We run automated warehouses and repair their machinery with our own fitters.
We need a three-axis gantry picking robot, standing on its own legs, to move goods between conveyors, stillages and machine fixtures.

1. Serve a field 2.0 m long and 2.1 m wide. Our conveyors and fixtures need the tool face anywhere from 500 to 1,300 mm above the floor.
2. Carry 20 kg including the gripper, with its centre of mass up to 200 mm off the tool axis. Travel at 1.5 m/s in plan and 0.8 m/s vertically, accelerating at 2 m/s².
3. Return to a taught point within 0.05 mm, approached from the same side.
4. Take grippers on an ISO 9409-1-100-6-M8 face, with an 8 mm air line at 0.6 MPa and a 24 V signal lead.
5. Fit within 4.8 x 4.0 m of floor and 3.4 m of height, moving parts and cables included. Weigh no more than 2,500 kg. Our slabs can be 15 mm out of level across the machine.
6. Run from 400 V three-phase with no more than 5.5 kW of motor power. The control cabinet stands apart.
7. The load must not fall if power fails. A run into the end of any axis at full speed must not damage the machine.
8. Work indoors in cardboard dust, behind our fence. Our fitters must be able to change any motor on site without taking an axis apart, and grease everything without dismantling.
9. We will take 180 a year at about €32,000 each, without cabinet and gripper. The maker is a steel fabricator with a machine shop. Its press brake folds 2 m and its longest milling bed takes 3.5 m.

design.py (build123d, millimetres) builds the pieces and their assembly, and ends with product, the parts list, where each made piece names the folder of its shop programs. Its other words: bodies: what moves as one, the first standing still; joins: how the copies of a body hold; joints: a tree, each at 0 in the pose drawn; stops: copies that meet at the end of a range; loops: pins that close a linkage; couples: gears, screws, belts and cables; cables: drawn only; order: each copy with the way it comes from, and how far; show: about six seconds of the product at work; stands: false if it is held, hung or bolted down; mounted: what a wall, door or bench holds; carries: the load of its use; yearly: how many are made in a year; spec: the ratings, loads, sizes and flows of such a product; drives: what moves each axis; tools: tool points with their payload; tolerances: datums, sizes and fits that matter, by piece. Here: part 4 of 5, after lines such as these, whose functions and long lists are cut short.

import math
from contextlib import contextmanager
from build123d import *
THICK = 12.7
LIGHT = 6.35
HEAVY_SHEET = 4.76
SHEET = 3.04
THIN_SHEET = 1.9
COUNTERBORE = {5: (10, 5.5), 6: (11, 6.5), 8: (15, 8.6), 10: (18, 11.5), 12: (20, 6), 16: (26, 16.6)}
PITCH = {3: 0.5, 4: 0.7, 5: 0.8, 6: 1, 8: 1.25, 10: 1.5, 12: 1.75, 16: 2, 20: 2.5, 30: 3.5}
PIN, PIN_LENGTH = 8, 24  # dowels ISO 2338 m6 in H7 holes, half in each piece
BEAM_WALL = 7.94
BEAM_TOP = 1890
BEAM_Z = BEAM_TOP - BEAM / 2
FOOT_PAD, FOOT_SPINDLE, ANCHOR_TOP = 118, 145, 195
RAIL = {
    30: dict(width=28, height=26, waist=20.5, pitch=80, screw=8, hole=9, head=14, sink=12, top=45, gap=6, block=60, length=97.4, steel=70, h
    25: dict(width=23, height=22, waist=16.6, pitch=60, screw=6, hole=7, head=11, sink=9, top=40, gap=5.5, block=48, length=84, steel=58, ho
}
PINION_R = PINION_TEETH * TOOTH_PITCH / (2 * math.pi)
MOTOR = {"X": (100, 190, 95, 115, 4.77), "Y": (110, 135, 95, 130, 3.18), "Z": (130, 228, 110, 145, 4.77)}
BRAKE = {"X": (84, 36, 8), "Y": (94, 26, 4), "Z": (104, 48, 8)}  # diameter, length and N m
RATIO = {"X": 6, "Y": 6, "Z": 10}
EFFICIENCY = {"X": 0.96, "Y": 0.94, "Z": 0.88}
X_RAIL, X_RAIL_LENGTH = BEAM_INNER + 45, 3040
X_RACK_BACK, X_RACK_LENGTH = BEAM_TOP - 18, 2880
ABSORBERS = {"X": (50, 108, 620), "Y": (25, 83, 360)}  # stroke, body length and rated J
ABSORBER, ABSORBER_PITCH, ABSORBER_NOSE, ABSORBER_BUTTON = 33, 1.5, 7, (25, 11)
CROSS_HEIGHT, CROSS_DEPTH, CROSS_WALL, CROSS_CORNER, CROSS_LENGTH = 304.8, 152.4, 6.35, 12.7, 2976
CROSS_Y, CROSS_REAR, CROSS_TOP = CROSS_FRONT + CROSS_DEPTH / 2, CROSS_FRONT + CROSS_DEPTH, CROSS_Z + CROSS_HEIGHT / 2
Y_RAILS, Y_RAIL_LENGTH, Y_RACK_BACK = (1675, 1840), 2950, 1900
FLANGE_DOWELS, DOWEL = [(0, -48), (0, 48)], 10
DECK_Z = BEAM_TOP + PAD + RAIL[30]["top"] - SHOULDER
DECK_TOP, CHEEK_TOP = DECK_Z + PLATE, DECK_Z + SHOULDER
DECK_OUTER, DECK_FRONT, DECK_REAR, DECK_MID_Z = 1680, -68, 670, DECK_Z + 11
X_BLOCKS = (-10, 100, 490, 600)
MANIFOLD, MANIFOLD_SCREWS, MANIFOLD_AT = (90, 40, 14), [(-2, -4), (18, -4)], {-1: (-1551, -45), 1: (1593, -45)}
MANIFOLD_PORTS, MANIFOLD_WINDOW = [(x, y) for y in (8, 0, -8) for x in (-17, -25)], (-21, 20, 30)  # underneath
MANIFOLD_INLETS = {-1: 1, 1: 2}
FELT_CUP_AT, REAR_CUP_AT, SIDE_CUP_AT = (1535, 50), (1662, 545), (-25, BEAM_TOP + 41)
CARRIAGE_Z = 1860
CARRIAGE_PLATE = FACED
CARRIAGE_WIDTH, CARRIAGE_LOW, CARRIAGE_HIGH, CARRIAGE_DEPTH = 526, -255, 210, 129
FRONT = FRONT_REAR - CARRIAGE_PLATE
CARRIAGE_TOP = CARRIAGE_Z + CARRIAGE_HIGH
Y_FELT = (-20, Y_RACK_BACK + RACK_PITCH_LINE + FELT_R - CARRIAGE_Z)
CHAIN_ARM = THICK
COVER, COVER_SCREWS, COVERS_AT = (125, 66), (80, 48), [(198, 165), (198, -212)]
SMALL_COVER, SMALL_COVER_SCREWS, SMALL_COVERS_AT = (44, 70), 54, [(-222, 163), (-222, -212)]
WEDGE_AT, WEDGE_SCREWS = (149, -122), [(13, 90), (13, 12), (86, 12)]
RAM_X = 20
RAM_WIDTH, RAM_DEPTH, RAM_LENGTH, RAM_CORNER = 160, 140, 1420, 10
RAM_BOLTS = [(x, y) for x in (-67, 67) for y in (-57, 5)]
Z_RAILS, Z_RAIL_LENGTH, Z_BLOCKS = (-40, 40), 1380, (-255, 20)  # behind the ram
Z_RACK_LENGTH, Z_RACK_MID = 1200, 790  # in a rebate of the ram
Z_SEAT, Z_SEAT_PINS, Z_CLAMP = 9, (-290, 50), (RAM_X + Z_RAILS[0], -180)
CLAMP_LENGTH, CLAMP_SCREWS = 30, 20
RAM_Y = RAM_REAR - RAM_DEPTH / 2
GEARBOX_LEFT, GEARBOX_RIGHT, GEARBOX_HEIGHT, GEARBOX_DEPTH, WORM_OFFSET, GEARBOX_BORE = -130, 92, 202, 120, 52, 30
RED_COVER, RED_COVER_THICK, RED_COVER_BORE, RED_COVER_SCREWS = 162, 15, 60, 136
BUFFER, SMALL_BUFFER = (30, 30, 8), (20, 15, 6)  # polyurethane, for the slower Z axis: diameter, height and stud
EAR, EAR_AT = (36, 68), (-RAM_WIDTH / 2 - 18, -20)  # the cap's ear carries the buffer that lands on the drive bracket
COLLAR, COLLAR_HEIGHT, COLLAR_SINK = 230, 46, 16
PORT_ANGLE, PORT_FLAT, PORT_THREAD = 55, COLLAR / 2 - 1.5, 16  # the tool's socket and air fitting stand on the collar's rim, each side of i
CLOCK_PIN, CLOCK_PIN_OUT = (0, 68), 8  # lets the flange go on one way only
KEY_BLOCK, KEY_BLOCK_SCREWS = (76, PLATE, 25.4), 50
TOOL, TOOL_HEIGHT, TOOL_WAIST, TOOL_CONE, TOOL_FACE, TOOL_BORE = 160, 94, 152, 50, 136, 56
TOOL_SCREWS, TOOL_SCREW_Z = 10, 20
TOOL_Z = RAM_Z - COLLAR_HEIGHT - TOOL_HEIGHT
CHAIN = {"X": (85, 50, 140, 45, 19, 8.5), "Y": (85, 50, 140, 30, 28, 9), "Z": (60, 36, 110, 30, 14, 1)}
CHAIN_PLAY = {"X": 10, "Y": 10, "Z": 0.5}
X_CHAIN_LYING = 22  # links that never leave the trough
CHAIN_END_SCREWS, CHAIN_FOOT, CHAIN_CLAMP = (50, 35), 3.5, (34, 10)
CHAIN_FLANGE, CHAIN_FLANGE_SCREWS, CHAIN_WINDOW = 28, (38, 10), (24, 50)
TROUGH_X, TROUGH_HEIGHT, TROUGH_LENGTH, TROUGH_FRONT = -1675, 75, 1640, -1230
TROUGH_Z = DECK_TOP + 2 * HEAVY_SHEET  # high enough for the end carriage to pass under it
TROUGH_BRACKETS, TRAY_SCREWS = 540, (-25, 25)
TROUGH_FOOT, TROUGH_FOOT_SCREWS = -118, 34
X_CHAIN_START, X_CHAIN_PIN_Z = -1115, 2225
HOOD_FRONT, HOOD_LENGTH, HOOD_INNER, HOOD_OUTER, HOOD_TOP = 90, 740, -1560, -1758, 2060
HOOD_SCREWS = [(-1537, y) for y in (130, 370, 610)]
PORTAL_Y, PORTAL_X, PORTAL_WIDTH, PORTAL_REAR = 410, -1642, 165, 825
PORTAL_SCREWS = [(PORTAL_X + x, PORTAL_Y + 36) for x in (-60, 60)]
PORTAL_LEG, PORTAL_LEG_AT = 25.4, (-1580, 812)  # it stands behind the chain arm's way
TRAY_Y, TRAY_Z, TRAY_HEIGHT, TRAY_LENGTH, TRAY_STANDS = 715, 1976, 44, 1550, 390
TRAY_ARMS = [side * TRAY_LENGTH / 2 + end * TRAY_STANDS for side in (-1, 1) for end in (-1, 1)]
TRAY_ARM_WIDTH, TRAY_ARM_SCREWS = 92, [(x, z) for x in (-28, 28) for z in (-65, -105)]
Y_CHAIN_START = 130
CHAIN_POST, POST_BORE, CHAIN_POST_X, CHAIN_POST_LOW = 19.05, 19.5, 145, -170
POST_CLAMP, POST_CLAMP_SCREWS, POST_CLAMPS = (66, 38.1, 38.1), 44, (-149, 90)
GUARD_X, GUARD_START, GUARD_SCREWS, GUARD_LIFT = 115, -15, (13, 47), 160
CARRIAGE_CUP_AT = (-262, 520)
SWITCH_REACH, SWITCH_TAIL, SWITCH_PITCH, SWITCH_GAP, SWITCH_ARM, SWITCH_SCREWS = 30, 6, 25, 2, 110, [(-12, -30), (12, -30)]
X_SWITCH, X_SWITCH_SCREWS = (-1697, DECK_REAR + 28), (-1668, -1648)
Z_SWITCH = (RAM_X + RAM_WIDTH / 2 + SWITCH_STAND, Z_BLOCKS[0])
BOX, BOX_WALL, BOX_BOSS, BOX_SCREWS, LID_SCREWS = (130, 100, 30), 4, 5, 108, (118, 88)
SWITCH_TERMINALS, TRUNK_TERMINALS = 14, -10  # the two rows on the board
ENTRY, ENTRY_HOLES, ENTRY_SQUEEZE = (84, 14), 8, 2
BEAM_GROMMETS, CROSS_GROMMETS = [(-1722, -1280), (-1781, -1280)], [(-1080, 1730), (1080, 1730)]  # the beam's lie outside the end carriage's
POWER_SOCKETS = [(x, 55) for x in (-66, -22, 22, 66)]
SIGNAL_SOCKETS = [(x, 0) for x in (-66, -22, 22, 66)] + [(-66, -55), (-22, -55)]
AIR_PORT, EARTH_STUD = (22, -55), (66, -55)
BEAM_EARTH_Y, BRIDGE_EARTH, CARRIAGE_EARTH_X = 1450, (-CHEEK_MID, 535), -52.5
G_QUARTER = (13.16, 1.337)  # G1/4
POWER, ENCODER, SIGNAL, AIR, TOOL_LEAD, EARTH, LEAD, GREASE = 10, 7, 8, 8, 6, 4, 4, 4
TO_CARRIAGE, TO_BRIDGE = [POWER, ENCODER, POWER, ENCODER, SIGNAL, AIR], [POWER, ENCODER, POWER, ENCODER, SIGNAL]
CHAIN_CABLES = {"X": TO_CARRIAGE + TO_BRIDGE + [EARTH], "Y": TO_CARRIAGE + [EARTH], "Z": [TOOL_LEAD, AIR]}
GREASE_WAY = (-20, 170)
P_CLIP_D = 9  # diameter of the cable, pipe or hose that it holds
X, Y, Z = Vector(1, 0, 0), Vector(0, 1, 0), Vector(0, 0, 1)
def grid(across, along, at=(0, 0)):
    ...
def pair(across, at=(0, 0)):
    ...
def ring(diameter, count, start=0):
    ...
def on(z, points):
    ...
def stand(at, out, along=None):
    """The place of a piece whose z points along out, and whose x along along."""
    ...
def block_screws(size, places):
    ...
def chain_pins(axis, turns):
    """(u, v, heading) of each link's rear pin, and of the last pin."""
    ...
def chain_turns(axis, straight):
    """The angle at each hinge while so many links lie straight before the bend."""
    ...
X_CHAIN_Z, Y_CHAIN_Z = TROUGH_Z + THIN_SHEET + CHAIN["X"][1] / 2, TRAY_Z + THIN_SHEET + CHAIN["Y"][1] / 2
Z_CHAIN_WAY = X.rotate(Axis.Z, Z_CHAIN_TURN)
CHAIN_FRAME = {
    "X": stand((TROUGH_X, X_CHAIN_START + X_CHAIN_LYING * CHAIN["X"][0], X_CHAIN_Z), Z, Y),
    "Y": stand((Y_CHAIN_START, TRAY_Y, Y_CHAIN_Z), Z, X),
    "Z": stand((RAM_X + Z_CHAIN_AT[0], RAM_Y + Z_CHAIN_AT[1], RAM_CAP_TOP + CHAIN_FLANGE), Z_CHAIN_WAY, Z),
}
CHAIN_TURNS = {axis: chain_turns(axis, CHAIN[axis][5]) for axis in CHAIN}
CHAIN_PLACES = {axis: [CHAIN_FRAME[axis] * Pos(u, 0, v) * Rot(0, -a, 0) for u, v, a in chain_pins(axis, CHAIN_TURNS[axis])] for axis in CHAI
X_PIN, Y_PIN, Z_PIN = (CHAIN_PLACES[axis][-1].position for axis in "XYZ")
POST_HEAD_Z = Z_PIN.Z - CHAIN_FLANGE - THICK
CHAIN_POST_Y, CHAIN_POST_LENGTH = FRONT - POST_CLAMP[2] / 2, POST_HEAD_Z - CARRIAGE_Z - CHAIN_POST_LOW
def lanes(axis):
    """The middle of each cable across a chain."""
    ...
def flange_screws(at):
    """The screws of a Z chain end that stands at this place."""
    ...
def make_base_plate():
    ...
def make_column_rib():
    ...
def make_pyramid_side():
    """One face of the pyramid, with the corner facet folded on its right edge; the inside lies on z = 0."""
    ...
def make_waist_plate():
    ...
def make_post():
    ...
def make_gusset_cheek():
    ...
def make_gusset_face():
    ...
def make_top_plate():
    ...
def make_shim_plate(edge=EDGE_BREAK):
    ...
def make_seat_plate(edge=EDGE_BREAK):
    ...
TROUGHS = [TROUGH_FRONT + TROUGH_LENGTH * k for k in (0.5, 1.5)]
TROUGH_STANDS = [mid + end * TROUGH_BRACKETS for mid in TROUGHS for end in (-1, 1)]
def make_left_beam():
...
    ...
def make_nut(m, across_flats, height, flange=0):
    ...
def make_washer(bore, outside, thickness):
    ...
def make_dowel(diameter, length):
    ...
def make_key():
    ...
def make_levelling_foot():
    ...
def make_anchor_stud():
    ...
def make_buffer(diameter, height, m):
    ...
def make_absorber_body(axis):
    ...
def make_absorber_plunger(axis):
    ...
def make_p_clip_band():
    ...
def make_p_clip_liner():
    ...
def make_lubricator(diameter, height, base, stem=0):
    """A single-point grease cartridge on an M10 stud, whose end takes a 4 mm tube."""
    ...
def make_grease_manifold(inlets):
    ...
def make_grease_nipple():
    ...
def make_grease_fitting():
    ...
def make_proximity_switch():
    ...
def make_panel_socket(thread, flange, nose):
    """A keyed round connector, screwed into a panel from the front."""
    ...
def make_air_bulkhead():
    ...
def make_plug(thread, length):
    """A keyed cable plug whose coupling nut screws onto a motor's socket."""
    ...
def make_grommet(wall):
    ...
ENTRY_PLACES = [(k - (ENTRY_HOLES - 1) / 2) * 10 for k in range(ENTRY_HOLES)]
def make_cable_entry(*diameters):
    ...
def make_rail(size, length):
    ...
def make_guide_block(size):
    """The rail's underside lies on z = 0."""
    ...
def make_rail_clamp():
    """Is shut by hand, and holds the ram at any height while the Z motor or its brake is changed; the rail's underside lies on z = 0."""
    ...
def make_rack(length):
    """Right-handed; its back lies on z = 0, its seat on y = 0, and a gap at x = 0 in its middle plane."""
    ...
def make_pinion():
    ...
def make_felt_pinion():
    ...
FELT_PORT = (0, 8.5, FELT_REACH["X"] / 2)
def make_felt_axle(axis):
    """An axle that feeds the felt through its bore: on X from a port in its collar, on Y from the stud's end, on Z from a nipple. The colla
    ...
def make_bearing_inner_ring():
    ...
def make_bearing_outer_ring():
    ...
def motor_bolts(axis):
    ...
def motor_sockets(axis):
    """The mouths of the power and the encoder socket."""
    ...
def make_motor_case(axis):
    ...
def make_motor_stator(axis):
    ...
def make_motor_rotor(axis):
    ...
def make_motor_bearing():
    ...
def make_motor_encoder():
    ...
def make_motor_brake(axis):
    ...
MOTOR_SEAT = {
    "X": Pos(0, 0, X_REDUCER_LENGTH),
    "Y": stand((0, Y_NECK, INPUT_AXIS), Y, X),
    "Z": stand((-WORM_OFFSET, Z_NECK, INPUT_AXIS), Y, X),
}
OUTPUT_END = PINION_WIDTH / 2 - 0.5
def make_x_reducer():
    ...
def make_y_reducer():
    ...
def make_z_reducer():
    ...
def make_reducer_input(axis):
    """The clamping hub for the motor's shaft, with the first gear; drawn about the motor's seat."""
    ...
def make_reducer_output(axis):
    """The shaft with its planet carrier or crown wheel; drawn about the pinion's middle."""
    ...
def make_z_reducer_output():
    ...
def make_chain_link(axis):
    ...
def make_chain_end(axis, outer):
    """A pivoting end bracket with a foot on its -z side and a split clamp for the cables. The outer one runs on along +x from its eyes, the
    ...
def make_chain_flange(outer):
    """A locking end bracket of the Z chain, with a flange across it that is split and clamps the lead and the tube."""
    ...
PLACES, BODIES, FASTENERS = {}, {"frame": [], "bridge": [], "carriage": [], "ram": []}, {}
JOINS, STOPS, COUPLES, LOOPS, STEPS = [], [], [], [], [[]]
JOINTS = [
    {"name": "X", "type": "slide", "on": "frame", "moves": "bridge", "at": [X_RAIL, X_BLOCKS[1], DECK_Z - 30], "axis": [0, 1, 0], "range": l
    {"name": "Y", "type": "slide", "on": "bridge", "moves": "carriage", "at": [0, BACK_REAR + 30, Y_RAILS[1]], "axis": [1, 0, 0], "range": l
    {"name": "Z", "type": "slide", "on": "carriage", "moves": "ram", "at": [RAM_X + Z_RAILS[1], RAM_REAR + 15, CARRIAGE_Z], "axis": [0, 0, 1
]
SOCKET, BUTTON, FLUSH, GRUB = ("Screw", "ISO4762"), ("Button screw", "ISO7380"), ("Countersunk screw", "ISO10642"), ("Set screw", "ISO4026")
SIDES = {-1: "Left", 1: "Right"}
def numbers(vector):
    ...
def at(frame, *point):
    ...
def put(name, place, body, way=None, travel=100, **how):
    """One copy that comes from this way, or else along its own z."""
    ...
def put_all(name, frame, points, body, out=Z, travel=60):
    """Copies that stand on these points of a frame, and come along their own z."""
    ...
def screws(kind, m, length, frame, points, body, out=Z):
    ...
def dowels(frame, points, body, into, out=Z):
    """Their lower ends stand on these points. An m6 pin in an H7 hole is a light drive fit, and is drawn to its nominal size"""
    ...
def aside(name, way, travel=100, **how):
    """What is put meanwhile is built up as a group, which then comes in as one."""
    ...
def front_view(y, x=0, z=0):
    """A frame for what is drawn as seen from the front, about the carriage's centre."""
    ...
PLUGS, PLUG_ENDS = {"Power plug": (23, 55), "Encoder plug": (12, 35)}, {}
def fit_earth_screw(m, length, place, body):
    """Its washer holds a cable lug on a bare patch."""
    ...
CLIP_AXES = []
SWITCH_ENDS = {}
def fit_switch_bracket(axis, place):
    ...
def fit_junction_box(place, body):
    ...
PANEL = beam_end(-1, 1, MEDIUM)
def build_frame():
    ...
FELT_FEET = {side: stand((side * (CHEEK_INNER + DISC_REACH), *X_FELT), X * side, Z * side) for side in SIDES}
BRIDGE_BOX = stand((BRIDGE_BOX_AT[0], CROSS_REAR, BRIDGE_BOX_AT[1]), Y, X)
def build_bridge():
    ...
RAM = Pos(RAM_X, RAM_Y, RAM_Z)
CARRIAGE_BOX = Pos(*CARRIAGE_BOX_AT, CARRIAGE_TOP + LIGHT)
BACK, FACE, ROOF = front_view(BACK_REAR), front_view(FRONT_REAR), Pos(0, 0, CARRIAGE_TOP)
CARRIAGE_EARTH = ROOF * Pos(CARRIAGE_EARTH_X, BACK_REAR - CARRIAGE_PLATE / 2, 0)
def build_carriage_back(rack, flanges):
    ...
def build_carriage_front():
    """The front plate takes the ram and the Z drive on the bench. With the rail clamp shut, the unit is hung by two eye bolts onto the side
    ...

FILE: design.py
def finish_ram():
    top = RAM * Pos(0, 0, RAM_LENGTH)
    put("Ram cap", top, "ram")
    screws(FLUSH, 8, 30, top, on(THICK, RAM_BOLTS), "ram")
    put_all("Ram buffer", top, on(0, [EAR_AT]), "ram", -Z, 20)
    with aside("collar", -Z):
        collar = put("Collar", RAM, "ram")
        block = RAM * Pos(KEY_BLOCK_AT)
        put("Key block", block, "ram")
        screws(SOCKET, 6, 30, block, on(KEY_BLOCK[2] - COUNTERBORE[6][1], pair(KEY_BLOCK_SCREWS)), "ram")
        for name, way in (("Signal socket", SIGNAL_WAY), ("Air bulkhead", AIR_WAY)):
            put_all(name, RAM, [collar_port(way)], "ram", way)
        dowels(RAM, on(PIN_LENGTH - CLOCK_PIN_OUT - COLLAR_HEIGHT, [CLOCK_PIN]), "ram", collar, -Z)
    screws(SOCKET, 8, 50, RAM, on(COLLAR_SINK - COLLAR_HEIGHT, RAM_BOLTS), "ram", -Z)
    screws(SOCKET, 6, 20, block, [(0, COUNTERBORE[6][1] - KEY_BLOCK[1] / 2, KEY_BLOCK[2] / 2)], "ram", -Y)
    put("Tool flange", Pos(RAM_X, RAM_Y, TOOL_Z), "ram", -Z)
    for way in TOOL_SCREW_WAYS:
        screws(FLUSH, 6, 35, RAM, [way * (TOOL / 2) - Z * (COLLAR_HEIGHT + TOOL_SCREW_Z)], "ram", way)


def finish_carriage():
    for name, places in (("Service cover", COVERS_AT), ("Small cover", SMALL_COVERS_AT), ("Wedge cover", [WEDGE_AT])):
        for place in places:
            put(name, front_view(FRONT, *place), "carriage", travel=20)
    screws(BUTTON, 4, 10, FACE, on(CARRIAGE_PLATE + THIN_SHEET, COVER_HOLES + SMALL_COVER_HOLES + WEDGE_HOLES), "carriage")
    fit_switch_bracket("Z", stand((Z_SWITCH[0], FRONT - Z_SEAT, CARRIAGE_Z + Z_SWITCH[1]), -Y, -Z))
    for name, thickness, length, points in (("Roof plate", LIGHT, 16, ROOF_HOLES), ("Chain arm", CHAIN_ARM, 25, ARM_HOLES)):
        put(name, ROOF, "carriage", travel=30)
        screws(FLUSH, 6, length, ROOF, on(thickness, points), "carriage")
    fit_earth_screw(6, 12, CARRIAGE_EARTH, "carriage")
    put("Carriage lubricator", ROOF * Pos(*CARRIAGE_CUP_AT, CHAIN_ARM), "carriage")
    fit_junction_box(CARRIAGE_BOX, "carriage")
    clamps = [front_view(FRONT, CHAIN_POST_X, z) for z in POST_CLAMPS]
    for clamp in clamps:
        put("Post clamp", clamp, "carriage", travel=40)
        screws(SOCKET, 6, 45, clamp, on(POST_CLAMP[2] - COUNTERBORE[6][1], pair(POST_CLAMP_SCREWS)), "carriage")
    put("Chain post", Pos(CHAIN_POST_X, CHAIN_POST_Y, CARRIAGE_Z + CHAIN_POST_LOW), "carriage", travel=420)
    for clamp in clamps:
        screws(GRUB, 6, 10, clamp, [(0, 0, (POST_CLAMP[2] + CHAIN_POST) / 2 + 10)], "carriage")
    with aside("post head", X, 200):
        put("Post head", Z_FOOT, "carriage")
        put("Ram guard", GUARD, "carriage", Plane(GUARD).y_dir)
        screws(BUTTON, 5, 10, GUARD, [(x, SHEET, THICK / 2) for x in GUARD_SCREWS], "carriage", Y)
    screws(FLUSH, 8, 25, Z_FOOT, [POST_ON_HEAD], "carriage")


# Chain ways and chains

def build_trough():
    for y in TROUGH_STANDS:
        bracket = Pos(TROUGH_X, y, BEAM_TOP)
        put("Trough bracket", bracket, "frame", -X, 200)
        screws(SOCKET, 8, 16, bracket, [(TROUGH_FOOT, v, HEAVY_SHEET) for v, _ in pair(TROUGH_FOOT_SCREWS)], "frame")
    for y in TROUGHS:
        trough = stand((TROUGH_X, y, TROUGH_Z), Z, Y)
        put("Trough", trough, "frame")
        screws(BUTTON, 5, 6, trough, on(THIN_SHEET, [(end * TROUGH_BRACKETS, v) for end in (-1, 1) for v in TRAY_SCREWS]), "frame")


def build_tray():
    for x in TRAY_ARMS:
        arm = Pos(x, CROSS_REAR, TRAY_Z)
        put("Tray arm", arm, "bridge", Y, 30)
        screws(SOCKET, 6, 16, arm, [(u, LIGHT, z) for u, z in TRAY_ARM_SCREWS], "bridge", Y)
    for side in SIDES:
        put("Tray", Pos(side * TRAY_LENGTH / 2, TRAY_Y, TRAY_Z), "bridge", Y, 200)
    screws(BUTTON, 5, 8, Pos(), on(TRAY_Z + THIN_SHEET, [(x, TRAY_Y + v) for x in TRAY_ARMS for v in TRAY_SCREWS]), "bridge")


def build_portal():
    with aside("hood", Z, 120):
        put("Chain hood", Pos(HOOD_INNER, HOOD_FRONT + HOOD_LENGTH / 2, DECK_TOP), "bridge")
        leg = Pos(*PORTAL_LEG_AT, HOOD_TOP)
        put("Portal leg", leg, "bridge")
        screws(BUTTON, 8, 16, leg, [(0, 0, -SHEET)], "bridge", -Z)
        put("Chain portal", Pos(PORTAL_X, PORTAL_Y, HOOD_TOP), "bridge")
        screws(BUTTON, 8, 16, leg, [(0, 0, PORTAL_HEIGHT + LIGHT)], "bridge")
        screws(BUTTON, 5, 10, Pos(), on(HOOD_TOP - SHEET, PORTAL_SCREWS), "bridge", -Z)
    screws(SOCKET, 6, 16, Pos(), on(DECK_TOP + SHEET, HOOD_SCREWS), "bridge")


CHAIN_BODIES = {"X": ("frame", "bridge"), "Y": ("bridge", "carriage"), "Z": ("ram", "carriage")}
LYING_LINKS = [CHAIN_FRAME["X"] * Pos(-k * CHAIN["X"][0], 0, 0) for k in range(X_CHAIN_LYING, 0, -1)]
FREE_HINGES = {"X": (17, 18, 19), "Y": (26, 27, 28), "Z": (1, 8)}


def link(axis, k):
    return f"{axis} link {k}"


def fit_chain_end(axis, place, outer):
    body, way, (along, across) = CHAIN_BODIES[axis][outer], 1 if outer else -1, CHAIN_END_SCREWS
    name = f"{axis} chain {'moving' if outer != (axis == 'Z') else 'fixed'} end"
    if axis == "Z":
        put(name, place, body, Z, 50)
        screws(SOCKET, 5, 16, Pos(), on(place.position.Z - CHAIN_FLANGE + CHAIN_FOOT, flange_screws(tuple(place.position)[:2])), body)
        return
    foot, points = -CHAIN[axis][1] / 2, [(way * along, y) for y in (-across, across)]
    put(name, place, body, travel=60)
    screws(BUTTON, 5, 10 if outer and axis == "X" else 12, place, on(foot + CHAIN_FOOT, points), body)
    if not outer:
        put_all("Nut M5", place, on(foot - THIN_SHEET, points), body, -Z, 10)


def build_chain(axis):
    (start, end), places, most = CHAIN_BODIES[axis], CHAIN_PLACES[axis], CHAIN[axis][3]
    lying, pin, carrier = LYING_LINKS * (axis == "X"), numbers(-Plane(CHAIN_FRAME[axis]).y_dir), start
    fit_chain_end(axis, lying[0] if lying else CHAIN_FRAME[axis], False)
    if axis == "X":
        build_portal()
    fit_chain_end(axis, places[-1] * Rot(180 * (axis == "Y"), 0, 0), True)
    for place in lying:
        put(f"{axis} chain link", place, start, in_place="threaded")
    for k, (place, turn) in enumerate(zip(places, CHAIN_TURNS[axis]), 1):
        body, play = link(axis, k), CHAIN_PLAY[axis] * (axis == "Z" or k in FREE_HINGES[axis])
        put(f"{axis} chain link", place, body, in_place="threaded")
        JOINTS.append({"name": body, "type": "hinge", "on": carrier, "moves": body, "at": numbers(place.position), "axis": pin,
                       "range": [round(-turn - play, 3), round(most - turn + play, 3)], "limp": True})
        carrier = body
    LOOPS.append({"between": [carrier, end], "at": numbers(places[-1].position), "axis": pin})


def fit_chain_backing():
    put("Chain backing", Z_FOOT, "carriage", Z_CHAIN_WAY)
    screws(BUTTON, 5, 10, Z_FOOT, [p + X * SHEET for p in BACKING_HOLES], "carriage", X)


build_frame()
build_carriage_back(*build_bridge())
build_carriage_front()
finish_ram()
finish_carriage()
build_trough()
build_chain("X")
build_tray()
build_chain("Y")
build_chain("Z")
fit_chain_backing()


# Supply rails, all from the cabinet (left out) through the connector panel on the left beam:
#   400 V three-phase, 4 servo drives: X left and X right 4.7 A (14 A peak), Y 3.2 A (10 A), Z 4.7 A (14 A); each by its own power cable,
#     4 x 1.5 mm2 with earth and screen, on M23 plugs of 20 A.
#   24 V, 1 A from each drive's brake output: its motor's spring-applied brake, by a pair in its power cable.
#   A stop button or the light curtain makes a stop of category 1: the drives brake at peak torque (X and Y within 140 from 1.5 m/s), and
#     after 0.3 s the safety relay takes their torque off and cuts the four brake outputs. If the mains or a drive fails, the brakes fall in
#     at once, and by themselves stop X within 230 and Y within 280.
#   5 V, 0.15 A from each drive: its motor's absolute encoder, by its own encoder cable on an M12 plug.
#   24 V, 2 A, from the control supply: the two terminal boards, each by a 12-core signal cable and through its own 1 A fuse.
#     The bridge's board feeds the 3 X switches, and its other terminals are spare;
#     the carriage's feeds the 3 Y and 3 Z switches and the tool's socket. All signals go to the PLC's inputs.
#     Each axis's middle switch is covered over the last 250 at either end. It is the home switch, and the controller's check: if the axis
#     enters the zone too fast or where the encoder doesn't expect it, the drives stop it as above. The outer two are the limit switches.
#   The breakers of all these rails are in the cabinet.
#   Earth: the cabinet's conductors land on the panel's stud and on a screw under each side beam. A lead of 6 mm2 goes on from the stud
#     to the bridge, and another from there to the carriage. The ram carries 24 V only.
#   Air, 0.6 MPa: one 8 mm tube to the tool's fitting; the gripper brings its own valve, which a tool signal switches.
#   Grease: tubes of 4 mm from the lubricators to the X blocks and to the X and Y felts. The other blocks and the Z felt have nipples;
#     the gun reaches the lower Z blocks through the stop bar's notches, with the ram let down.

CABLES = []


def run(body, d, *corners):
    """Points and directions along straight runs between the corners, which are rounded to four diameters where there is room."""
    line = [Vector(c) for c in corners]
    ways = [(b - a).normalized() for a, b in zip(line, line[1:])]
    wanted = [0] + [4 * d * max(math.tan(math.radians(a.get_angle(b) / 2)), 0.5) for a, b in zip(ways, ways[1:])] + [0]
    room = [min(1, ((b - a).length - 1) / (u + v or 1)) for a, b, u, v in zip(line, line[1:], wanted, wanted[1:])]
    points = [(line[0], ways[0])]
    for k in range(1, len(line) - 1):
        setback = wanted[k] * min(room[k - 1], room[k])
        points += [(line[k] - ways[k - 1] * setback, ways[k - 1]), (line[k] + ways[k] * setback, ways[k])]
    return [[body, [round(v, 1) for v in p], numbers(way)] for p, way in points + [(line[-1], ways[-1])]]


def through_chain(axis, lane):
    """The middle of each link, in one lane."""
    links = [("frame", place) for place in LYING_LINKS[::6] * (axis == "X")] + [(link(axis, k), place) for k, place in enumerate(CHAIN_PLACES[axis][:-1], 1)]
    way, middle = -1 if axis == "Z" else 1, CHAIN[axis][0] / 2
    return [[body, [round(v, 1) for v in at(place, middle, lane, 0)], numbers(Plane(place).x_dir * way)] for body, place in links[::way]]


def cable(d, *runs, finish="black rubber"):
    CABLES.append({"d": d, "finish": finish, "through": [point for part in runs for point in part]})


def into_box(box, hole):
    """The corners from outside a junction box, through a hole of its entry strip, to the terminal behind it."""
    x, z, terminals = ENTRY_PLACES[hole], BOX[2] - ENTRY[1] / 2, SWITCH_TERMINALS if 0 < hole < ENTRY_HOLES - 1 else TRUNK_TERMINALS
    return [at(box, x, BOX[1] / 2 + 42, z), at(box, x, BOX[1] / 2 - 12, z), at(box, x, terminals + 3, BOX_WALL + BOX_BOSS + 6)]


def to_the_tool(d, lane, way, *corners):
    """Up behind the chain post, over the Z chain, down inside the ram and out to the collar's rim."""
    foot, top, behind = at(CHAIN_PLACES["Z"][-1], 20, lane, 0), at(CHAIN_FRAME["Z"], -10, lane, 0), Vector(CHAIN_POST_X, CHAIN_POST_Y + 21 - lane / 3)
    rise = run("carriage", d, *corners, behind + Z * (CARRIAGE_TOP + 130), behind + Z * (POST_HEAD_Z - 130), foot - Z * 90, foot)
    inside, port = (at(RAM, collar_port(way, radius)) for radius in (8, PORT_FLAT - 14))
    return rise + through_chain("Z", lane) + run("ram", d, top, top - Z * 200, inside + Z * 200, inside, port)


# The trunk in its order across the X chain, from the inner lane outward: what it feeds, and its socket on the panel
TRUNK = [
    (("Y", "Power plug"), POWER_SOCKETS[0]), (("Y", "Encoder plug"), SIGNAL_SOCKETS[0]),
    (("Z", "Power plug"), POWER_SOCKETS[1]), (("Z", "Encoder plug"), SIGNAL_SOCKETS[1]),
    ("carriage box", SIGNAL_SOCKETS[4]), ("tool", AIR_PORT),
    (("X left", "Power plug"), POWER_SOCKETS[2]), (("X left", "Encoder plug"), SIGNAL_SOCKETS[2]),
    (("X right", "Power plug"), POWER_SOCKETS[3]), (("X right", "Encoder plug"), SIGNAL_SOCKETS[3]),
    ("bridge box", SIGNAL_SOCKETS[5]), ("earth", EARTH_STUD),
]

X_LANES, Y_LANES, Z_LANES = (lanes(axis) for axis in "XYZ")
GROMMET_PLACES = [Vector(grommet) + p for grommet in BEAM_GROMMETS for p in ring(27, 6, -30)]
ARM_CABLE_Z, GREEN_YELLOW = CARRIAGE_TOP + CHAIN_ARM + 12, "#8fae2c plastic"


def over_the_bridge(d, k, *corners):
    """From the left end carriage along the tray and through the Y chain; with the corners that follow on the chain arm."""
    lane, over, x = TRAY_Y + Y_LANES[k], TRAY_Z + TRAY_HEIGHT + 17 + 12 * (k % 2), Y_PIN.X - 85 - 11 * k
    way = run("bridge", d, *corners, (*tuple(corners[-1])[:2], over), (-1420 - 20 * k, lane, over), (-1200, lane, TRAY_Z + 12), (Y_CHAIN_START - 250, lane, TRAY_Z + 12),
              (Y_CHAIN_START - 130, lane, Y_CHAIN_Z), (Y_CHAIN_START - 20, lane, Y_CHAIN_Z))
    arm = on(Y_PIN.Z, [(Y_PIN.X - 20, lane), (x, lane)]) + on(ARM_CABLE_Z, [(x, 600 - 10 * k), (x + 185, 600 - 10 * k), (x + 185, 340 - 14 * k)])
    return way + through_chain("Y", Y_LANES[k]), arm


def lay_trunk(k):
    (feeds, socket), d = TRUNK[k], CHAIN_CABLES["X"][k]
    start, rise, x, layer = at(PANEL, *socket, HEAVY_SHEET - 14), GROMMET_PLACES[k], TROUGH_X - X_LANES[k], k % 2
    low = rise + Z * (BEAM_Z + 60 - 12 * k)
    way = run("frame", d, start, start - Y * 200, low + Y * 2400, low, rise + Z * X_CHAIN_Z, (x, TROUGH_FRONT - 5, X_CHAIN_Z), (x, X_CHAIN_START - 20, X_CHAIN_Z))
    way += through_chain("X", X_LANES[k])
    # They come down in front of the chain arm's way, even with the Y absorber pushed right in
    y, z, drop = PORTAL_Y + 70 - 5 * k, X_PIN.Z - 6 + 12 * layer, HOOD_INNER + 22 + 12 * layer
    portal = [(x, X_PIN.Y - 20, X_PIN.Z), (x, y, X_PIN.Z), (drop, y, z)]
    if feeds == "earth":
        low, lug = DECK_TOP + 30, Vector(*BRIDGE_EARTH, DECK_TOP + 4)
        cable(d, way, run("bridge", d, *portal, (drop + 12, y, low), lug - Y * 40, lug - Y * 7), finish=GREEN_YELLOW)
        way, arm = over_the_bridge(d, len(TO_CARRIAGE), lug + Y * 7, lug + Y * 40)
        return cable(d, way, run("carriage", d, *arm, at(CARRIAGE_EARTH, 0, 60, 25), at(CARRIAGE_EARTH, 0, 30, 4), at(CARRIAGE_EARTH, 0, 7, 4)), finish=GREEN_YELLOW)
    if k >= len(TO_CARRIAGE):
        behind = [(drop, y, DECK_TOP + 35 + 12 * layer), (-1440, y + 20, DECK_TOP + 35 + 12 * layer), (-1370, y + 20, CROSS_TOP - 15 + 12 * layer)]
        if feeds == "bridge box":
            entry = into_box(BRIDGE_BOX, 0)
            return cable(d, way, run("bridge", d, *portal, *behind, (-1020, y + 20, CROSS_TOP - 15), (-1020, entry[0].Y, entry[0].Z), *entry))
        plug = PLUG_ENDS[feeds]
        bow = Vector(plug.X, TRAY_Y + 12 * layer, plug.Z)
        if feeds[0] == "X left":
            return cable(d, way, run("bridge", d, *portal, *behind, bow + Z * 110, bow, plug))
        (left, level), (right, _), shift = *CROSS_GROMMETS, 14 * layer - 7
        inside = [(left + shift, y + 20, behind[-1][2]), (left + shift, y + 20, level + shift), (left + shift, CROSS_Y, level + shift), (right + shift, CROSS_Y, level + shift)]
        return cable(d, way, run("bridge", d, *portal, *behind, *inside, (right + shift, bow.Y, level + shift), bow, plug))
    across, arm = over_the_bridge(d, k, *portal)
    way, z = way + across, ARM_CABLE_Z
    if feeds == "tool":
        return cable(d, way, to_the_tool(d, Z_LANES[1], AIR_WAY, *arm, (95, 225, z), (95, 60, z)))
    if feeds == "carriage box":
        entry = into_box(CARRIAGE_BOX, 0)
        return cable(d, way, run("carriage", d, *arm[:-1], Z * 8 + arm[-1], (entry[0].X, 245, entry[0].Z), *entry[1:]))
    plug = PLUG_ENDS[feeds]
    if feeds[0] == "Y":
        bow = Vector(plug.X, 285 + 14 * layer, plug.Z)
        return cable(d, way, run("carriage", d, *arm, (plug.X, bow.Y, z + 60), bow, plug))
    return cable(d, way, run("carriage", d, *arm, (-215 - 12 * layer, 50, z + 40), (plug.X, -15, plug.Z), plug))


for trunk in range(len(TRUNK)):
    lay_trunk(trunk)
tool_entry = into_box(CARRIAGE_BOX, 7)[::-1]
cable(TOOL_LEAD, to_the_tool(TOOL_LEAD, Z_LANES[0], SIGNAL_WAY, *tool_entry, tool_entry[-1] + Z * 60))
for n, (u, v) in enumerate(ring(P_CLIP_D - LEAD - 0.3, len(SWITCHES))):
    tail, entry = SWITCH_ENDS["X"][n], into_box(BRIDGE_BOX, 1 + n)
    first, second, third, last = (clip + Vector(0, u, v) for clip in CLIP_AXES)
    corner = Vector(second.X + 42 + v, second.Y, second.Z)  # round the cheek's end, along it over the X drive, and down beside the beam's flange
    way = [tail, tail + Z * 16, Vector(X_SWITCH[0] + 60, tail.Y - 5 * n, tail.Z + 16), first - X * 25, corner, Vector(corner.X, third.Y + 15, corner.Z), Vector(corner.X + 20, third.Y, third.Z)]
    cable(LEAD, run("bridge", LEAD, *way, last + X * 25, Vector(entry[0].X, entry[0].Y, last.Z), *entry[1:]))
    tail, entry = SWITCH_ENDS["Y"][n], into_box(CARRIAGE_BOX, 3 - n)
    cable(LEAD, run("carriage", LEAD, tail, (tail.X, tail.Y, entry[0].Z - 10), entry[0] + Y * 20, *entry[1:]))
    tail, entry = SWITCH_ENDS["Z"][n], into_box(CARRIAGE_BOX, 6 - n)
    x, low = tail.X + 16 + 5 * n, CARRIAGE_Z + CARRIAGE_LOW - 8 - 6 * n
    cable(LEAD, run("carriage", LEAD, tail, (x, tail.Y, tail.Z), (x, FRONT - 15, low), (entry[0].X, 166, low), (entry[0].X, 166, entry[0].Z), *entry[1:]))


def grease_tube(body, *corners):
    cable(GREASE, run(body, GREASE, *corners), finish="#e9e6d8 plastic")


def lay_grease(side):
    """Under the deck: from the manifold to the side port of each block, to the manifold from its feeds, and from the deck's lubricator to the felt."""
    level, top = DECK_Z - 13, DECK_TOP - 9
    ports = [Vector(*MANIFOLD_AT[side], DECK_TOP + 3) + p for p in MANIFOLD_PORTS]
    legs = [[port, Vector(port.X, port.Y, level - 5 * (k // 2)), Vector(side * (1566 - 5 * k), 0, level - 5 * (k // 2))] for k, port in enumerate(ports)]
    for k, (leg, y) in enumerate(zip(legs, X_BLOCKS)):
        y += (-1 if k > 1 else 1) * (RAIL[30]["steel"] + RAIL[30]["length"]) / 4
        grease_tube("bridge", *leg, (leg[-1].X, y, level), (side * (X_RAIL - RAIL[30]["block"] / 2 + 1), y, level))
    feeds = [[(side * DECK_OUTER, *SIDE_CUP_AT), (side * (REAR_CUP_AT[0] - 5), *SIDE_CUP_AT), (side * (REAR_CUP_AT[0] - 5), 200, level + 4)]]
    feeds += [[(*REAR_CUP_AT, top), (*REAR_CUP_AT, level), (REAR_CUP_AT[0], 240, level + 4)]] * (side > 0)
    for leg, feed in zip(legs[4:], feeds):
        grease_tube("bridge", *feed, (leg[-1].X, feed[-1][1], level + 4), leg[-1] + Y * 120, *leg[::-1])
    cup, mouth = Vector(side * FELT_CUP_AT[0], FELT_CUP_AT[1], top), at(FELT_FEET[side], Vector(FELT_PORT) + Y * 6)
    grease_tube("bridge", cup, cup - Z * 35, mouth + Vector(0, -32, 55), mouth - Y * 32, mouth)


for beam_side in SIDES:
    lay_grease(beam_side)
carriage_cup = Vector(*CARRIAGE_CUP_AT, CARRIAGE_TOP + CHAIN_ARM - 9)
grease_tube("carriage", carriage_cup, carriage_cup - Z * 30, at(BACK, *GREASE_WAY, -40), at(BACK, *GREASE_WAY, 42), at(BACK, *Y_FELT, 42), at(BACK, *Y_FELT, 15))



def pose(straight):
    move = {}
    for axis, count in straight.items():
        turns = chain_turns(axis, count)
        travel = chain_pins(axis, turns)[-1][0] - chain_pins(axis, CHAIN_TURNS[axis])[-1][0]
        move[axis] = round(-travel if axis == "Z" else travel, 2)
        move.update({link(axis, k): round(a - b, 3) for k, (a, b) in enumerate(zip(turns, CHAIN_TURNS[axis]), 1) if k not in FREE_HINGES[axis]})
    return move


SHOW, straight = [], {axis: CHAIN[axis][5] for axis in CHAIN}
for goal in ({"X": 5, "Y": 6}, {"Z": 7.5}, {"Z": 1}, {"X": 9.5, "Y": 13}, {"Z": 5}, {"Z": 1}, {"X": 8.5, "Y": 9}):
    while moving := {axis: straight[axis] + math.copysign(0.5, goal[axis] - straight[axis]) for axis in goal if goal[axis] != straight[axis]}:
        straight.update(moving)
        SHOW.append({"move": pose(moving), "seconds": 0.08, "steady": True})


# Pieces. Small cut pieces are tumbled, large ones chamfered or brushed; weld seams are dressed and the mouths of holes deburred before coating

STEEL, STRUCTURAL, SHEET_STEEL, ALUMINIUM = "mild steel S235", "structural steel S355", "steel DC01", "aluminium 6061-T6"
PALE, BLACK, RED, GROUND = "#d3dbd2 paint", "#17181a paint", "#b3161e paint", "steel"
MADE = [
    (STEEL, PALE, ["Base plate", "Column rib", "Pyramid side", "Waist plate", "Gusset cheek", "Gusset face", "Top plate", "Seat plate", "Beam end plate",
                   "Beam flange", "Left deck", "Right deck", "Left cheek", "Right cheek", "Nose plate", "Skirt", "Striker", "Switch flag"]),
    (STRUCTURAL, PALE, ["Post", "Left beam", "Right beam", "Cross beam"]),
    (STEEL, GROUND, ["X rail pad", "X rack pad", "Y rail pad", "Y rack pad"]),
    (STEEL, BLACK, ["Shim plate", "End cap", "Connector panel", "Trough bracket", "Chain portal", "Portal leg"]),
    (STRUCTURAL, BLACK, ["Tray arm"]),
    (SHEET_STEEL, BLACK, ["Trough", "Tray", "Chain hood", "Ram guard", "Chain backing", "Service cover", "Small cover", "Wedge cover"]),
    (STEEL, "blackened steel", ["Clamp bar", "X stop", "Rail stop", "Stop bar", "Key block", "Jack block"]),
    (STEEL, "zinc steel", ["Slide plate", "Switch plate", "Switch bracket"]),
    ("alloy steel 42CrMo4", GROUND, ["Pinion shaft"]),
    ("steel C45", GROUND, ["Shaft sleeve"]),
    ("alloy steel 42CrMo4", "zinc steel", ["Chain post"]),
    (ALUMINIUM, RED, ["Back plate", "Front plate", "Side wall", "Z slide plate", "Roof plate", "Post clamp", "Reducer cover"]),
    (ALUMINIUM, BLACK, ["Felt carrier", "Collar", "Post head", "Chain arm"]),
    (ALUMINIUM, "aluminium", ["Buffer block", "Block seat", "Drive bracket", "Ram cap", "Tool flange", "Junction box", "Box lid"]),
    ("aluminium 6063-T6", "aluminium", ["Ram"]),
    ("acetal (POM)", "black plastic", ["Rail scraper"]),
    ("FR4", "green plastic", ["Terminal board"]),
]


def thread(male, d, start, end, pitch=None):
    return {"male": male, "d": d, "pitch": pitch or PITCH[d], "from": numbers(Vector(start)), "to": numbers(Vector(end))}


def stud(d, length, pitch=None, top=0):
    return [thread(True, d, Z * top, Z * -length, pitch)]


def bores(d, frame, points, depth):
    return [thread(False, d, at(frame, p), at(frame, p - Z * depth)) for p in points]


def bought(name, material, finish, grams, threads=()):
    return {"bought": name, "material": material, "finish": finish, "grams": round(grams), **({"threads": list(threads)} if threads else {})}


def chain_part(axis, grams):
    pitch, height, width = CHAIN[axis][:3]
    return bought(f"drag chain {width} x {height}, pitch {pitch}, for the {axis} axis, with its end brackets and cable clamps", "PA6-GF30", "#1b1b1d plastic", grams)


SHOCK_ABSORBER = {axis: f"hydraulic shock absorber M{ABSORBER} x {ABSORBER_PITCH}, stroke {stroke}, {joules} J in an emergency stop, with lock ring and nylon button"
                  for axis, (stroke, _, joules) in ABSORBERS.items()}
P_CLIP = "P-clip 9 mm, band 12 wide, rubber-lined steel, M5"
BOUGHT = {
    **{f"Washer M{m}": {"bought": f"ISO7089 M{m}"} for m in (6, 8, 16, 20)},
    **{f"Nut M{m}": {"bought": f"ISO4032 M{m}"} for m in (5, 6, 16, 20)},
    "Dowel": {"bought": "ISO2338 10x32"},
    "Small dowel": {"bought": f"ISO2338 {PIN}x{PIN_LENGTH}"},
    "Bearing inner ring": {"bought": "BEARING 6004"},
    "Bearing outer ring": {"bought": "BEARING 6004"},
    "Large washer M8": bought("large or penny washer ISO7093 M8, 24 x 2, zinc steel", STEEL, "zinc steel", 6),
    "Large washer M10": bought("large or penny washer ISO7093 M10, 30 x 2.5, zinc steel", STEEL, "zinc steel", 12),
    "Shaft washer": bought("extra large washer ISO7094 M12, 44 x 4", STEEL, "blackened steel", 43),
    "Pinion key": bought("parallel key DIN6885 A 8 x 7 x 40, steel C45", "steel C45", GROUND, 17),
    "Levelling foot": bought("levelling foot 118, hollow spindle M30", STEEL, "#4a4b4d paint", 1650, [thread(True, 30, Z * 28, Z * FOOT_SPINDLE)]),
    "Thin nut M30": bought("thin nut ISO4035 M30", STEEL, "blackened steel", 120, [thread(False, 30, Z * 0, Z * 15)]),
    "Flange nut M30": bought("collar nut DIN6331 M30", STEEL, "#6b6c6e paint", 470, [thread(False, 30, Z * 0, Z * 45)]),
    "Anchor stud": bought("resin anchor stud M20", STEEL, "#8a8b8d paint", 490, [thread(True, 20, Z * 0, Z * (ANCHOR_TOP - 14))]),
    "Long absorber body": bought(SHOCK_ABSORBER["X"], "alloy steel 42CrMo4", "blackened steel", 520, stud(ABSORBER, ABSORBERS["X"][1] - ABSORBER_NOSE, ABSORBER_PITCH)),
    "Long absorber plunger": bought(SHOCK_ABSORBER["X"], "alloy steel 42CrMo4", "#e6e0cc plastic", 85),
    "Absorber body": bought(SHOCK_ABSORBER["Y"], "alloy steel 42CrMo4", "blackened steel", 400, stud(ABSORBER, ABSORBERS["Y"][1] - ABSORBER_NOSE, ABSORBER_PITCH)),
    "Absorber plunger": bought(SHOCK_ABSORBER["Y"], "alloy steel 42CrMo4", "#e6e0cc plastic", 70),
    "Rail clamp": bought("manual clamping element for a size 25 profile rail, 1200 N, with lever", "steel C45", "blackened steel", 420,
                         bores(6, Pos(), on(RAIL[25]["top"], grid(CLAMP_SCREWS, CLAMP_SCREWS)), RAIL[25]["deep"])),
    "Clip band": bought(P_CLIP, SHEET_STEEL, "zinc steel", 5),
    "Clip liner": {**bought(P_CLIP, "rubber", "black rubber", 1), "flexible": True},
    "Ram buffer": bought("black polyurethane buffer 30 x 30, stud M8", "TPU", "#1b1b1d plastic", 35, stud(8, 12)),
    "Small buffer": bought("polyurethane buffer 20 x 15, stud M6", "TPU", "#e6e0cc plastic", 10, stud(6, 9)),
    "Deck lubricator": bought("single-point lubricator 60 ml, stud M10", "PA6", "#1b1b1d plastic", 150, stud(10, 9)),
    "Rear lubricator": bought("single-point lubricator 125 ml, stud M10", "PA6", "#1b1b1d plastic", 260, stud(10, 9)),
    "Side lubricator": bought("flat single-point lubricator 100 ml, stud M10", "PA6", "#1b1b1d plastic", 210, stud(10, 9)),
    "Carriage lubricator": bought("single-point lubricator 30 ml, stud M10", "PA6", "#a8161e plastic", 80, stud(10, 9)),
    "Grease manifold": bought("grease manifold, two inlets, four metered outlets", ALUMINIUM, BLACK, 125),
    "Single-inlet manifold": bought("grease manifold, one inlet, four metered outlets", ALUMINIUM, BLACK, 125),
    "Grease nipple": bought("bulkhead grease nipple M10, head DIN 71412, with a push-in port for 4 mm tube", STEEL, "zinc steel", 12, stud(10, 16)),
    "Grease fitting": bought("push-in fitting M6 for 4 mm tube", "brass C360", "chrome", 7, stud(6, 7)),
    "Proximity switch": bought("inductive proximity switch M12 x 1, 4 mm, PNP, 24 V, with lock nut", "brass C360", "chrome", 22, stud(12, SWITCH_REACH - 5, 1)),
    "Power socket": bought("panel socket M23, 6 poles, 630 V 20 A, thread M20 x 1.5", "zinc", "chrome", 60, stud(20, 14, 1.5)),
    "Signal socket": bought("panel socket M16, 12 poles, 60 V 3 A, thread M16 x 1.5", "zinc", "chrome", 30, stud(16, 14, 1.5)),
    "Air bulkhead": bought("push-in bulkhead fitting G1/4 for 8 mm tube", "brass C360", "chrome", 25, stud(G_QUARTER[0], 14, G_QUARTER[1])),
    "Power plug": bought("cable plug M23, 6 poles, 630 V 20 A", "zinc", BLACK, 110, [thread(False, 23, Z * -10, Z * 0, 1)]),
    "Encoder plug": bought("cable plug M12, 8 poles, screened", "zinc", BLACK, 30, [thread(False, 12, Z * -10, Z * 0, 1)]),
    "Beam grommet": bought("rubber grommet for a hole of 50 in an 8 mm wall", "rubber EPDM", "black rubber", 12),
    "Cross beam grommet": bought("rubber grommet for a hole of 50 in a 6 mm wall", "rubber EPDM", "black rubber", 10),
    **{f"{box} cable entry": bought(f"split cable entry strip with strain relief, {ways} ways open", "rubber EPDM", "black rubber", 9)
       for box, ways in (("Bridge", 4), ("Carriage", 8))},
    "X rail": bought(f"profile rail size 30, {X_RAIL_LENGTH} long", "bearing steel 100Cr6", GROUND, 4.47 * X_RAIL_LENGTH),
    "Y rail": bought(f"profile rail size 30, {Y_RAIL_LENGTH} long", "bearing steel 100Cr6", GROUND, 4.47 * Y_RAIL_LENGTH),
    "Z rail": bought(f"profile rail size 25, {Z_RAIL_LENGTH} long", "bearing steel 100Cr6", GROUND, 3.21 * Z_RAIL_LENGTH),
    **{f"Guide block {size}": bought(f"recirculating ball guide block size {size}, square", "bearing steel 100Cr6", GROUND, grams,
                                     bores(RAIL[size]["screw"], Pos(), on(RAIL[size]["top"], block_screws(size, [(0, 0)])), RAIL[size]["deep"]))
       for size, grams in ((30, 880), (25, 510))},
    **{f"{axis} rack": bought(f"helical rack module 2, 24 x 24, hardened and ground, {length} long", "steel C45", GROUND, 4.1 * length)
       for axis, length in (("X", X_RACK_LENGTH), ("Y", Y_RAIL_LENGTH), ("Z", Z_RACK_LENGTH))},
    "Pinion": bought("helical pinion module 2, 30 teeth, hub 44 long, bore 25 with keyway, hardened and ground", "case-hardening steel 16MnCr5", GROUND, 620),
    **{f"{axis} chain {part}": chain_part(axis, 55 if axis == "Z" else 110) for axis in CHAIN for part in ("link", "fixed end", "moving end")},
}
MOTOR_GRAMS = {"X": (1600, 1750, 2050, 900), "Y": (1500, 1250, 1200, 800), "Z": (2900, 3300, 2250, 1700)}  # case, stator, rotor, brake
REDUCER_GRAMS = {"X": (3900, 450, 1400), "Y": (6400, 950, 1500), "Z": (10500, 800, 1900)}  # housing, input, output
REDUCER_KIND = {"X": "planetary gearbox", "Y": "right-angle planetary gearbox", "Z": "right-angle hollow-shaft gearbox"}
for axis, (_, _, _, _, torque) in MOTOR.items():
    motor = f"AC servo motor 400 V {round(torque * math.pi * 100, -1):.0f} W, 3000 rpm, flange {MOTOR[axis][0]}, absolute encoder, spring-applied brake 24 V {BRAKE[axis][2]} N m"
    reducer, felt = f"{REDUCER_KIND[axis]} {RATIO[axis]}:1, 3 arcmin", f"felt lubricating pinion module 2, 18 teeth, on an axle M10 x {FELT_REACH[axis]:.0f}"
    sockets = [thread(True, d, mouth.position, at(mouth, 0, 0, -12), 1) for d, mouth in zip((23, 12), motor_sockets(axis))]
    tapped_holes = bores(8, MOTOR_SEAT[axis], on(0, motor_bolts(axis)), 18) + bores(6, Pos(), on(GEARBOX_DEPTH, ring(RED_COVER_SCREWS, 6, 30)), 14) * (axis == "Z")
    BOUGHT.update({
        f"{axis} motor case": bought(motor, ALUMINIUM, BLACK, MOTOR_GRAMS[axis][0], sockets),
        f"{axis} motor stator": bought(motor, "electrical steel M400-50A", "copper", MOTOR_GRAMS[axis][1]),
        f"{axis} motor rotor": bought(motor, "steel C45", GROUND, MOTOR_GRAMS[axis][2]),
        f"{axis} motor bearing": bought(motor, "bearing steel 100Cr6", GROUND, 105),
        f"{axis} motor encoder": bought(motor, ALUMINIUM, "aluminium", 90),
        f"{axis} motor brake": bought(motor, STEEL, "blackened steel", MOTOR_GRAMS[axis][3]),
        f"{axis} reducer": bought(reducer, ALUMINIUM, "aluminium", REDUCER_GRAMS[axis][0], tapped_holes),
        f"{axis} reducer input": bought(reducer, "case-hardening steel 16MnCr5", GROUND, REDUCER_GRAMS[axis][1]),
        f"{axis} reducer output": bought(reducer, "alloy steel 42CrMo4", GROUND, REDUCER_GRAMS[axis][2],
                                         [thread(False, 10, Z * -OUTPUT_END, Z * (22 - OUTPUT_END))] * (axis != "Z")),
        f"{axis} felt axle": bought(felt, STEEL, "zinc steel", 60, stud(10, 14) + bores(6, stand(FELT_PORT, Y), [Vector()], 8) * (axis == "X")),
        f"{axis} felt pinion": bought(felt, "felt", "#d8cfae plastic", 12),
    })


def drive(axis, motors, speed):
    """What the motors give at the rack, after their reducers."""
    force = motors * MOTOR[axis][4] * RATIO[axis] * EFFICIENCY[axis] / PINION_R * 1000
    return {"joint": axis, "by": [f"{axis} motor stator-1", f"{axis} motor rotor-1"], "rated": round(force), "peak": round(3 * force), "speed": speed, "brake": True}


def copies(name, piece):
    return [place * piece for place in PLACES[name]]


if __name__ == "__main__":
    assembly = Compound(children=[
        *copies("Base plate", make_base_plate()),  # Base plate
        *copies("Column rib", make_column_rib()),  # Column rib
        *copies("Waist plate", make_waist_plate()),  # Waist plate
        *copies("Pyramid side", make_pyramid_side()),  # Pyramid side
        *copies("Post", make_post()),  # Post
        *copies("Top plate", make_top_plate()),  # Top plate
        *copies("Gusset cheek", make_gusset_cheek()),  # Gusset cheek
        *copies("Gusset face", make_gusset_face()),  # Gusset face
        *copies("Levelling foot", make_levelling_foot()),  # Levelling foot
        *copies("Thin nut M30", make_nut(30, 46, 15)),  # Thin nut M30
        *copies("Flange nut M30", make_nut(30, 46, 45, 58)),  # Flange nut M30
        *copies("Anchor stud", make_anchor_stud()),  # Anchor stud
        *copies("Washer M20", make_washer(21, 37, 3)),  # Washer M20
        *copies("Nut M20", make_nut(20, 30, 18)),  # Nut M20
        *copies("Shim plate", make_shim_plate()),  # Shim plate
        *copies("Left beam", make_left_beam()),  # Left beam
        *copies("Beam end plate", make_beam_end_plate()),  # Beam end plate
        *copies("Seat plate", make_seat_plate()),  # Seat plate
        *copies("X rail pad", make_x_rail_pad()),  # X rail pad
        *copies("X rack pad", make_x_rack_pad()),  # X rack pad
        *copies("Clamp bar", make_clamp_bar()),  # Clamp bar
        *copies("Washer M16", make_washer(17, 30, 3)),  # Washer M16
        *copies("Nut M16", make_nut(16, 24, 14.8)),  # Nut M16
        *copies("X rail", make_rail(30, X_RAIL_LENGTH)),  # X rail
        *copies("X rack", make_rack(X_RACK_LENGTH)),  # X rack
        *copies("Guide block 30", make_guide_block(30)),  # Guide block 30
        *copies("End cap", make_end_cap()),  # End cap
        *copies("Connector panel", make_connector_panel()),  # Connector panel
        *copies("Power socket", make_panel_socket(20, 25, 23)),  # Power socket
        *copies("Signal socket", make_panel_socket(16, 20, 16)),  # Signal socket
        *copies("Air bulkhead", make_air_bulkhead()),  # Air bulkhead
        *copies("Washer M6", make_washer(6.4, 12, 1.6)),  # Washer M6
        *copies("Nut M6", make_nut(6, 10, 5.2)),  # Nut M6
        *copies("Washer M8", make_washer(8.4, 16, 1.6)),  # Washer M8
        *copies("Right beam", make_right_beam()),  # Right beam
        *copies("Beam grommet", make_grommet(BEAM_WALL)),  # Beam grommet
        *copies("Switch flag", make_switch_flag()),  # Switch flag
        *copies("Cross beam", make_cross_beam()),  # Cross beam
        *copies("Beam flange", make_beam_flange()),  # Beam flange
        *copies("Y rail pad", make_y_rail_pad()),  # Y rail pad
        *copies("Y rack pad", make_y_rack_pad()),  # Y rack pad
        *copies("Y rail", make_rail(30, Y_RAIL_LENGTH)),  # Y rail
        *copies("Y rack", make_rack(Y_RAIL_LENGTH)),  # Y rack
        *copies("Left deck", make_left_deck()),  # Left deck
        *copies("Left cheek", make_left_cheek()),  # Left cheek
        *copies("Small dowel", make_dowel(PIN, PIN_LENGTH)),  # Small dowel
        *copies("Skirt", make_skirt()),  # Skirt
        *copies("Nose plate", make_nose_plate()),  # Nose plate
        *copies("Striker", make_striker()),  # Striker
        *copies("Switch plate", make_switch_plate()),  # Switch plate
        *copies("Proximity switch", make_proximity_switch()),  # Proximity switch
        *copies("Dowel", make_dowel(DOWEL, 32)),  # Dowel
        *copies("Right cheek", make_right_cheek()),  # Right cheek
        *copies("Right deck", make_right_deck()),  # Right deck
        *copies("Clip band", make_p_clip_band()),  # Clip band
        *copies("Clip liner", make_p_clip_liner()),  # Clip liner
        *copies("X stop", make_x_stop()),  # X stop
        *copies("Long absorber body", make_absorber_body("X")),  # Long absorber body
        *copies("Long absorber plunger", make_absorber_plunger("X")),  # Long absorber plunger
        *copies("Absorber body", make_absorber_body("Y")),  # Absorber body
        *copies("Absorber plunger", make_absorber_plunger("Y")),  # Absorber plunger
        *copies("Rail stop", make_rail_stop()),  # Rail stop
        *copies("Slide plate", make_slide_plate()),  # Slide plate
        *copies("X reducer", make_x_reducer()),  # X reducer
        *copies("X reducer input", make_reducer_input("X")),  # X reducer input
        *copies("X reducer output", make_reducer_output("X")),  # X reducer output
        *copies("Pinion key", make_key()),  # Pinion key
        *copies("Pinion", make_pinion()),  # Pinion
        *copies("Large washer M10", make_washer(10.5, 30, 2.5)),  # Large washer M10
        *copies("X motor case", make_motor_case("X")),  # X motor case
        *copies("X motor stator", make_motor_stator("X")),  # X motor stator
        *copies("X motor bearing", make_motor_bearing()),  # X motor bearing
        *copies("X motor encoder", make_motor_encoder()),  # X motor encoder
        *copies("X motor brake", make_motor_brake("X")),  # X motor brake
        *copies("X motor rotor", make_motor_rotor("X")),  # X motor rotor
        *copies("Power plug", make_plug(*PLUGS["Power plug"])),  # Power plug
        *copies("Encoder plug", make_plug(*PLUGS["Encoder plug"])),  # Encoder plug
        *copies("Jack block", make_jack_block()),  # Jack block
        *copies("Felt carrier", make_felt_carrier()),  # Felt carrier
        *copies("X felt axle", make_felt_axle("X")),  # X felt axle
        *copies("X felt pinion", make_felt_pinion()),  # X felt pinion
        *copies("Grease fitting", make_grease_fitting()),  # Grease fitting
        *copies("Rail scraper", make_rail_scraper()),  # Rail scraper
        *copies("Single-inlet manifold", make_grease_manifold(MANIFOLD_INLETS[-1])),  # Single-inlet manifold
        *copies("Grease manifold", make_grease_manifold(MANIFOLD_INLETS[1])),  # Grease manifold
        *copies("Deck lubricator", make_lubricator(45, 60, 60)),  # Deck lubricator
        *copies("Grease nipple", make_grease_nipple()),  # Grease nipple
        *copies("Side lubricator", make_lubricator(76, 40, 0)),  # Side lubricator
        *copies("Rear lubricator", make_lubricator(66, 65, 74)),  # Rear lubricator
        *copies("Cross beam grommet", make_grommet(CROSS_WALL)),  # Cross beam grommet
        *copies("Junction box", make_junction_box()),  # Junction box
        *copies("Terminal board", make_terminal_board()),  # Terminal board
        *copies("Bridge cable entry", make_cable_entry(SIGNAL, *[LEAD] * 3)),  # Bridge cable entry
        *copies("Box lid", make_box_lid()),  # Box lid
        *copies("Back plate", make_back_plate()),  # Back plate
        *copies("Side wall", make_side_wall()),  # Side wall
        *copies("Buffer block", make_buffer_block()),  # Buffer block
        *copies("Y felt axle", make_felt_axle("Y")),  # Y felt axle
        *copies("Y felt pinion", make_felt_pinion()),  # Y felt pinion
        *copies("Switch bracket", make_switch_bracket()),  # Switch bracket
        *copies("Y reducer", make_y_reducer()),  # Y reducer
        *copies("Y reducer input", make_reducer_input("Y")),  # Y reducer input
        *copies("Y reducer output", make_reducer_output("Y")),  # Y reducer output
        *copies("Y motor case", make_motor_case("Y")),  # Y motor case
        *copies("Y motor stator", make_motor_stator("Y")),  # Y motor stator
        *copies("Y motor bearing", make_motor_bearing()),  # Y motor bearing
        *copies("Y motor encoder", make_motor_encoder()),  # Y motor encoder
        *copies("Y motor brake", make_motor_brake("Y")),  # Y motor brake
        *copies("Y motor rotor", make_motor_rotor("Y")),  # Y motor rotor
        *copies("Front plate", make_front_plate()),  # Front plate
        *copies("Bearing outer ring", make_bearing_outer_ring()),  # Bearing outer ring
        *copies("Bearing inner ring", make_bearing_inner_ring()),  # Bearing inner ring
        *copies("Pinion shaft", make_pinion_shaft()),  # Pinion shaft
        *copies("Shaft sleeve", make_shaft_sleeve()),  # Shaft sleeve
        *copies("Large washer M8", make_washer(8.4, 24, 2)),  # Large washer M8
        *copies("Z felt axle", make_felt_axle("Z")),  # Z felt axle
        *copies("Z felt pinion", make_felt_pinion()),  # Z felt pinion
        *copies("Stop bar", make_stop_bar()),  # Stop bar
        *copies("Small buffer", make_buffer(*SMALL_BUFFER)),  # Small buffer
        *copies("Block seat", make_block_seat()),  # Block seat
        *copies("Rail clamp", make_rail_clamp()),  # Rail clamp
        *copies("Ram", make_ram()),  # Ram
        *copies("Z rail", make_rail(25, Z_RAIL_LENGTH)),  # Z rail
        *copies("Z rack", make_rack(Z_RACK_LENGTH)),  # Z rack
        *copies("Guide block 25", make_guide_block(25)),  # Guide block 25
        *copies("Z slide plate", make_z_slide_plate()),  # Z slide plate
        *copies("Drive bracket", make_drive_bracket()),  # Drive bracket
        *copies("Z reducer", make_z_reducer()),  # Z reducer
        *copies("Z reducer input", make_reducer_input("Z")),  # Z reducer input
        *copies("Z reducer output", make_z_reducer_output()),  # Z reducer output
        *copies("Shaft washer", make_washer(13.5, 44, 4)),  # Shaft washer

        *copies("Reducer cover", make_reducer_cover()),  # Reducer cover
        *copies("Z motor case", make_motor_case("Z")),  # Z motor case
        *copies("Z motor stator", make_motor_stator("Z")),  # Z motor stator
        *copies("Z motor bearing", make_motor_bearing()),  # Z motor bearing
        *copies("Z motor encoder", make_motor_encoder()),  # Z motor encoder
        *copies("Z motor brake", make_motor_brake("Z")),  # Z motor brake
        *copies("Z motor rotor", make_motor_rotor("Z")),  # Z motor rotor
        *copies("Ram cap", make_ram_cap()),  # Ram cap
        *copies("Ram buffer", make_buffer(*BUFFER)),  # Ram buffer
        *copies("Collar", make_collar()),  # Collar
        *copies("Key block", make_key_block()),  # Key block
        *copies("Tool flange", make_tool_flange()),  # Tool flange
        *copies("Service cover", make_service_cover()),  # Service cover
        *copies("Small cover", make_small_cover()),  # Small cover
        *copies("Wedge cover", make_wedge_cover()),  # Wedge cover
        *copies("Roof plate", make_roof_plate()),  # Roof plate
        *copies("Chain arm", make_chain_arm()),  # Chain arm
        *copies("Carriage lubricator", make_lubricator(32, 110, 0, 40)),  # Carriage lubricator
        *copies("Carriage cable entry", make_cable_entry(SIGNAL, *[LEAD] * 6, TOOL_LEAD)),  # Carriage cable entry
        *copies("Post clamp", make_post_clamp()),  # Post clamp
        *copies("Chain post", make_chain_post()),  # Chain post
        *copies("Post head", make_post_head()),  # Post head
        *copies("Ram guard", make_ram_guard()),  # Ram guard
        *copies("Chain backing", make_chain_backing()),  # Chain backing
        *copies("Trough bracket", make_trough_bracket()),  # Trough bracket
        *copies("Trough", make_trough()),  # Trough
        *copies("Tray arm", make_tray_arm()),  # Tray arm
        *copies("Tray", make_tray()),  # Tray
        *copies("X chain fixed end", make_chain_end("X", False)),  # X chain fixed end
        *copies("Nut M5", make_nut(5, 8, 4.7)),  # Nut M5
        *copies("Chain hood", make_chain_hood()),  # Chain hood
        *copies("Portal leg", make_portal_leg()),  # Portal leg
        *copies("Chain portal", make_chain_portal()),  # Chain portal
        *copies("X chain moving end", make_chain_end("X", True)),  # X chain moving end
        *copies("X chain link", make_chain_link("X")),  # X chain link
        *copies("Y chain fixed end", make_chain_end("Y", False)),  # Y chain fixed end
        *copies("Y chain moving end", make_chain_end("Y", True)),  # Y chain moving end
        *copies("Y chain link", make_chain_link("Y")),  # Y chain link
        *copies("Z chain moving end", make_chain_flange(False)),  # Z chain moving end
        *copies("Z chain fixed end", make_chain_flange(True)),  # Z chain fixed end
        *copies("Z chain link", make_chain_link("Z")),  # Z chain link
        *copies("Button screw M4x10", make_button_screw(4, 10)),  # Button screw M4x10
        *copies("Button screw M5x6", make_button_screw(5, 6)),  # Button screw M5x6
        *copies("Button screw M5x8", make_button_screw(5, 8)),  # Button screw M5x8
        *copies("Button screw M5x10", make_button_screw(5, 10)),  # Button screw M5x10
        *copies("Button screw M5x12", make_button_screw(5, 12)),  # Button screw M5x12
        *copies("Button screw M6x20", make_button_screw(6, 20)),  # Button screw M6x20
        *copies("Button screw M8x16", make_button_screw(8, 16)),  # Button screw M8x16
        *copies("Button screw M10x20", make_button_screw(10, 20)),  # Button screw M10x20
        *copies("Countersunk screw M4x12", make_countersunk_screw(4, 12)),  # Countersunk screw M4x12
        *copies("Countersunk screw M5x12", make_countersunk_screw(5, 12)),  # Countersunk screw M5x12
        *copies("Countersunk screw M6x16", make_countersunk_screw(6, 16)),  # Countersunk screw M6x16
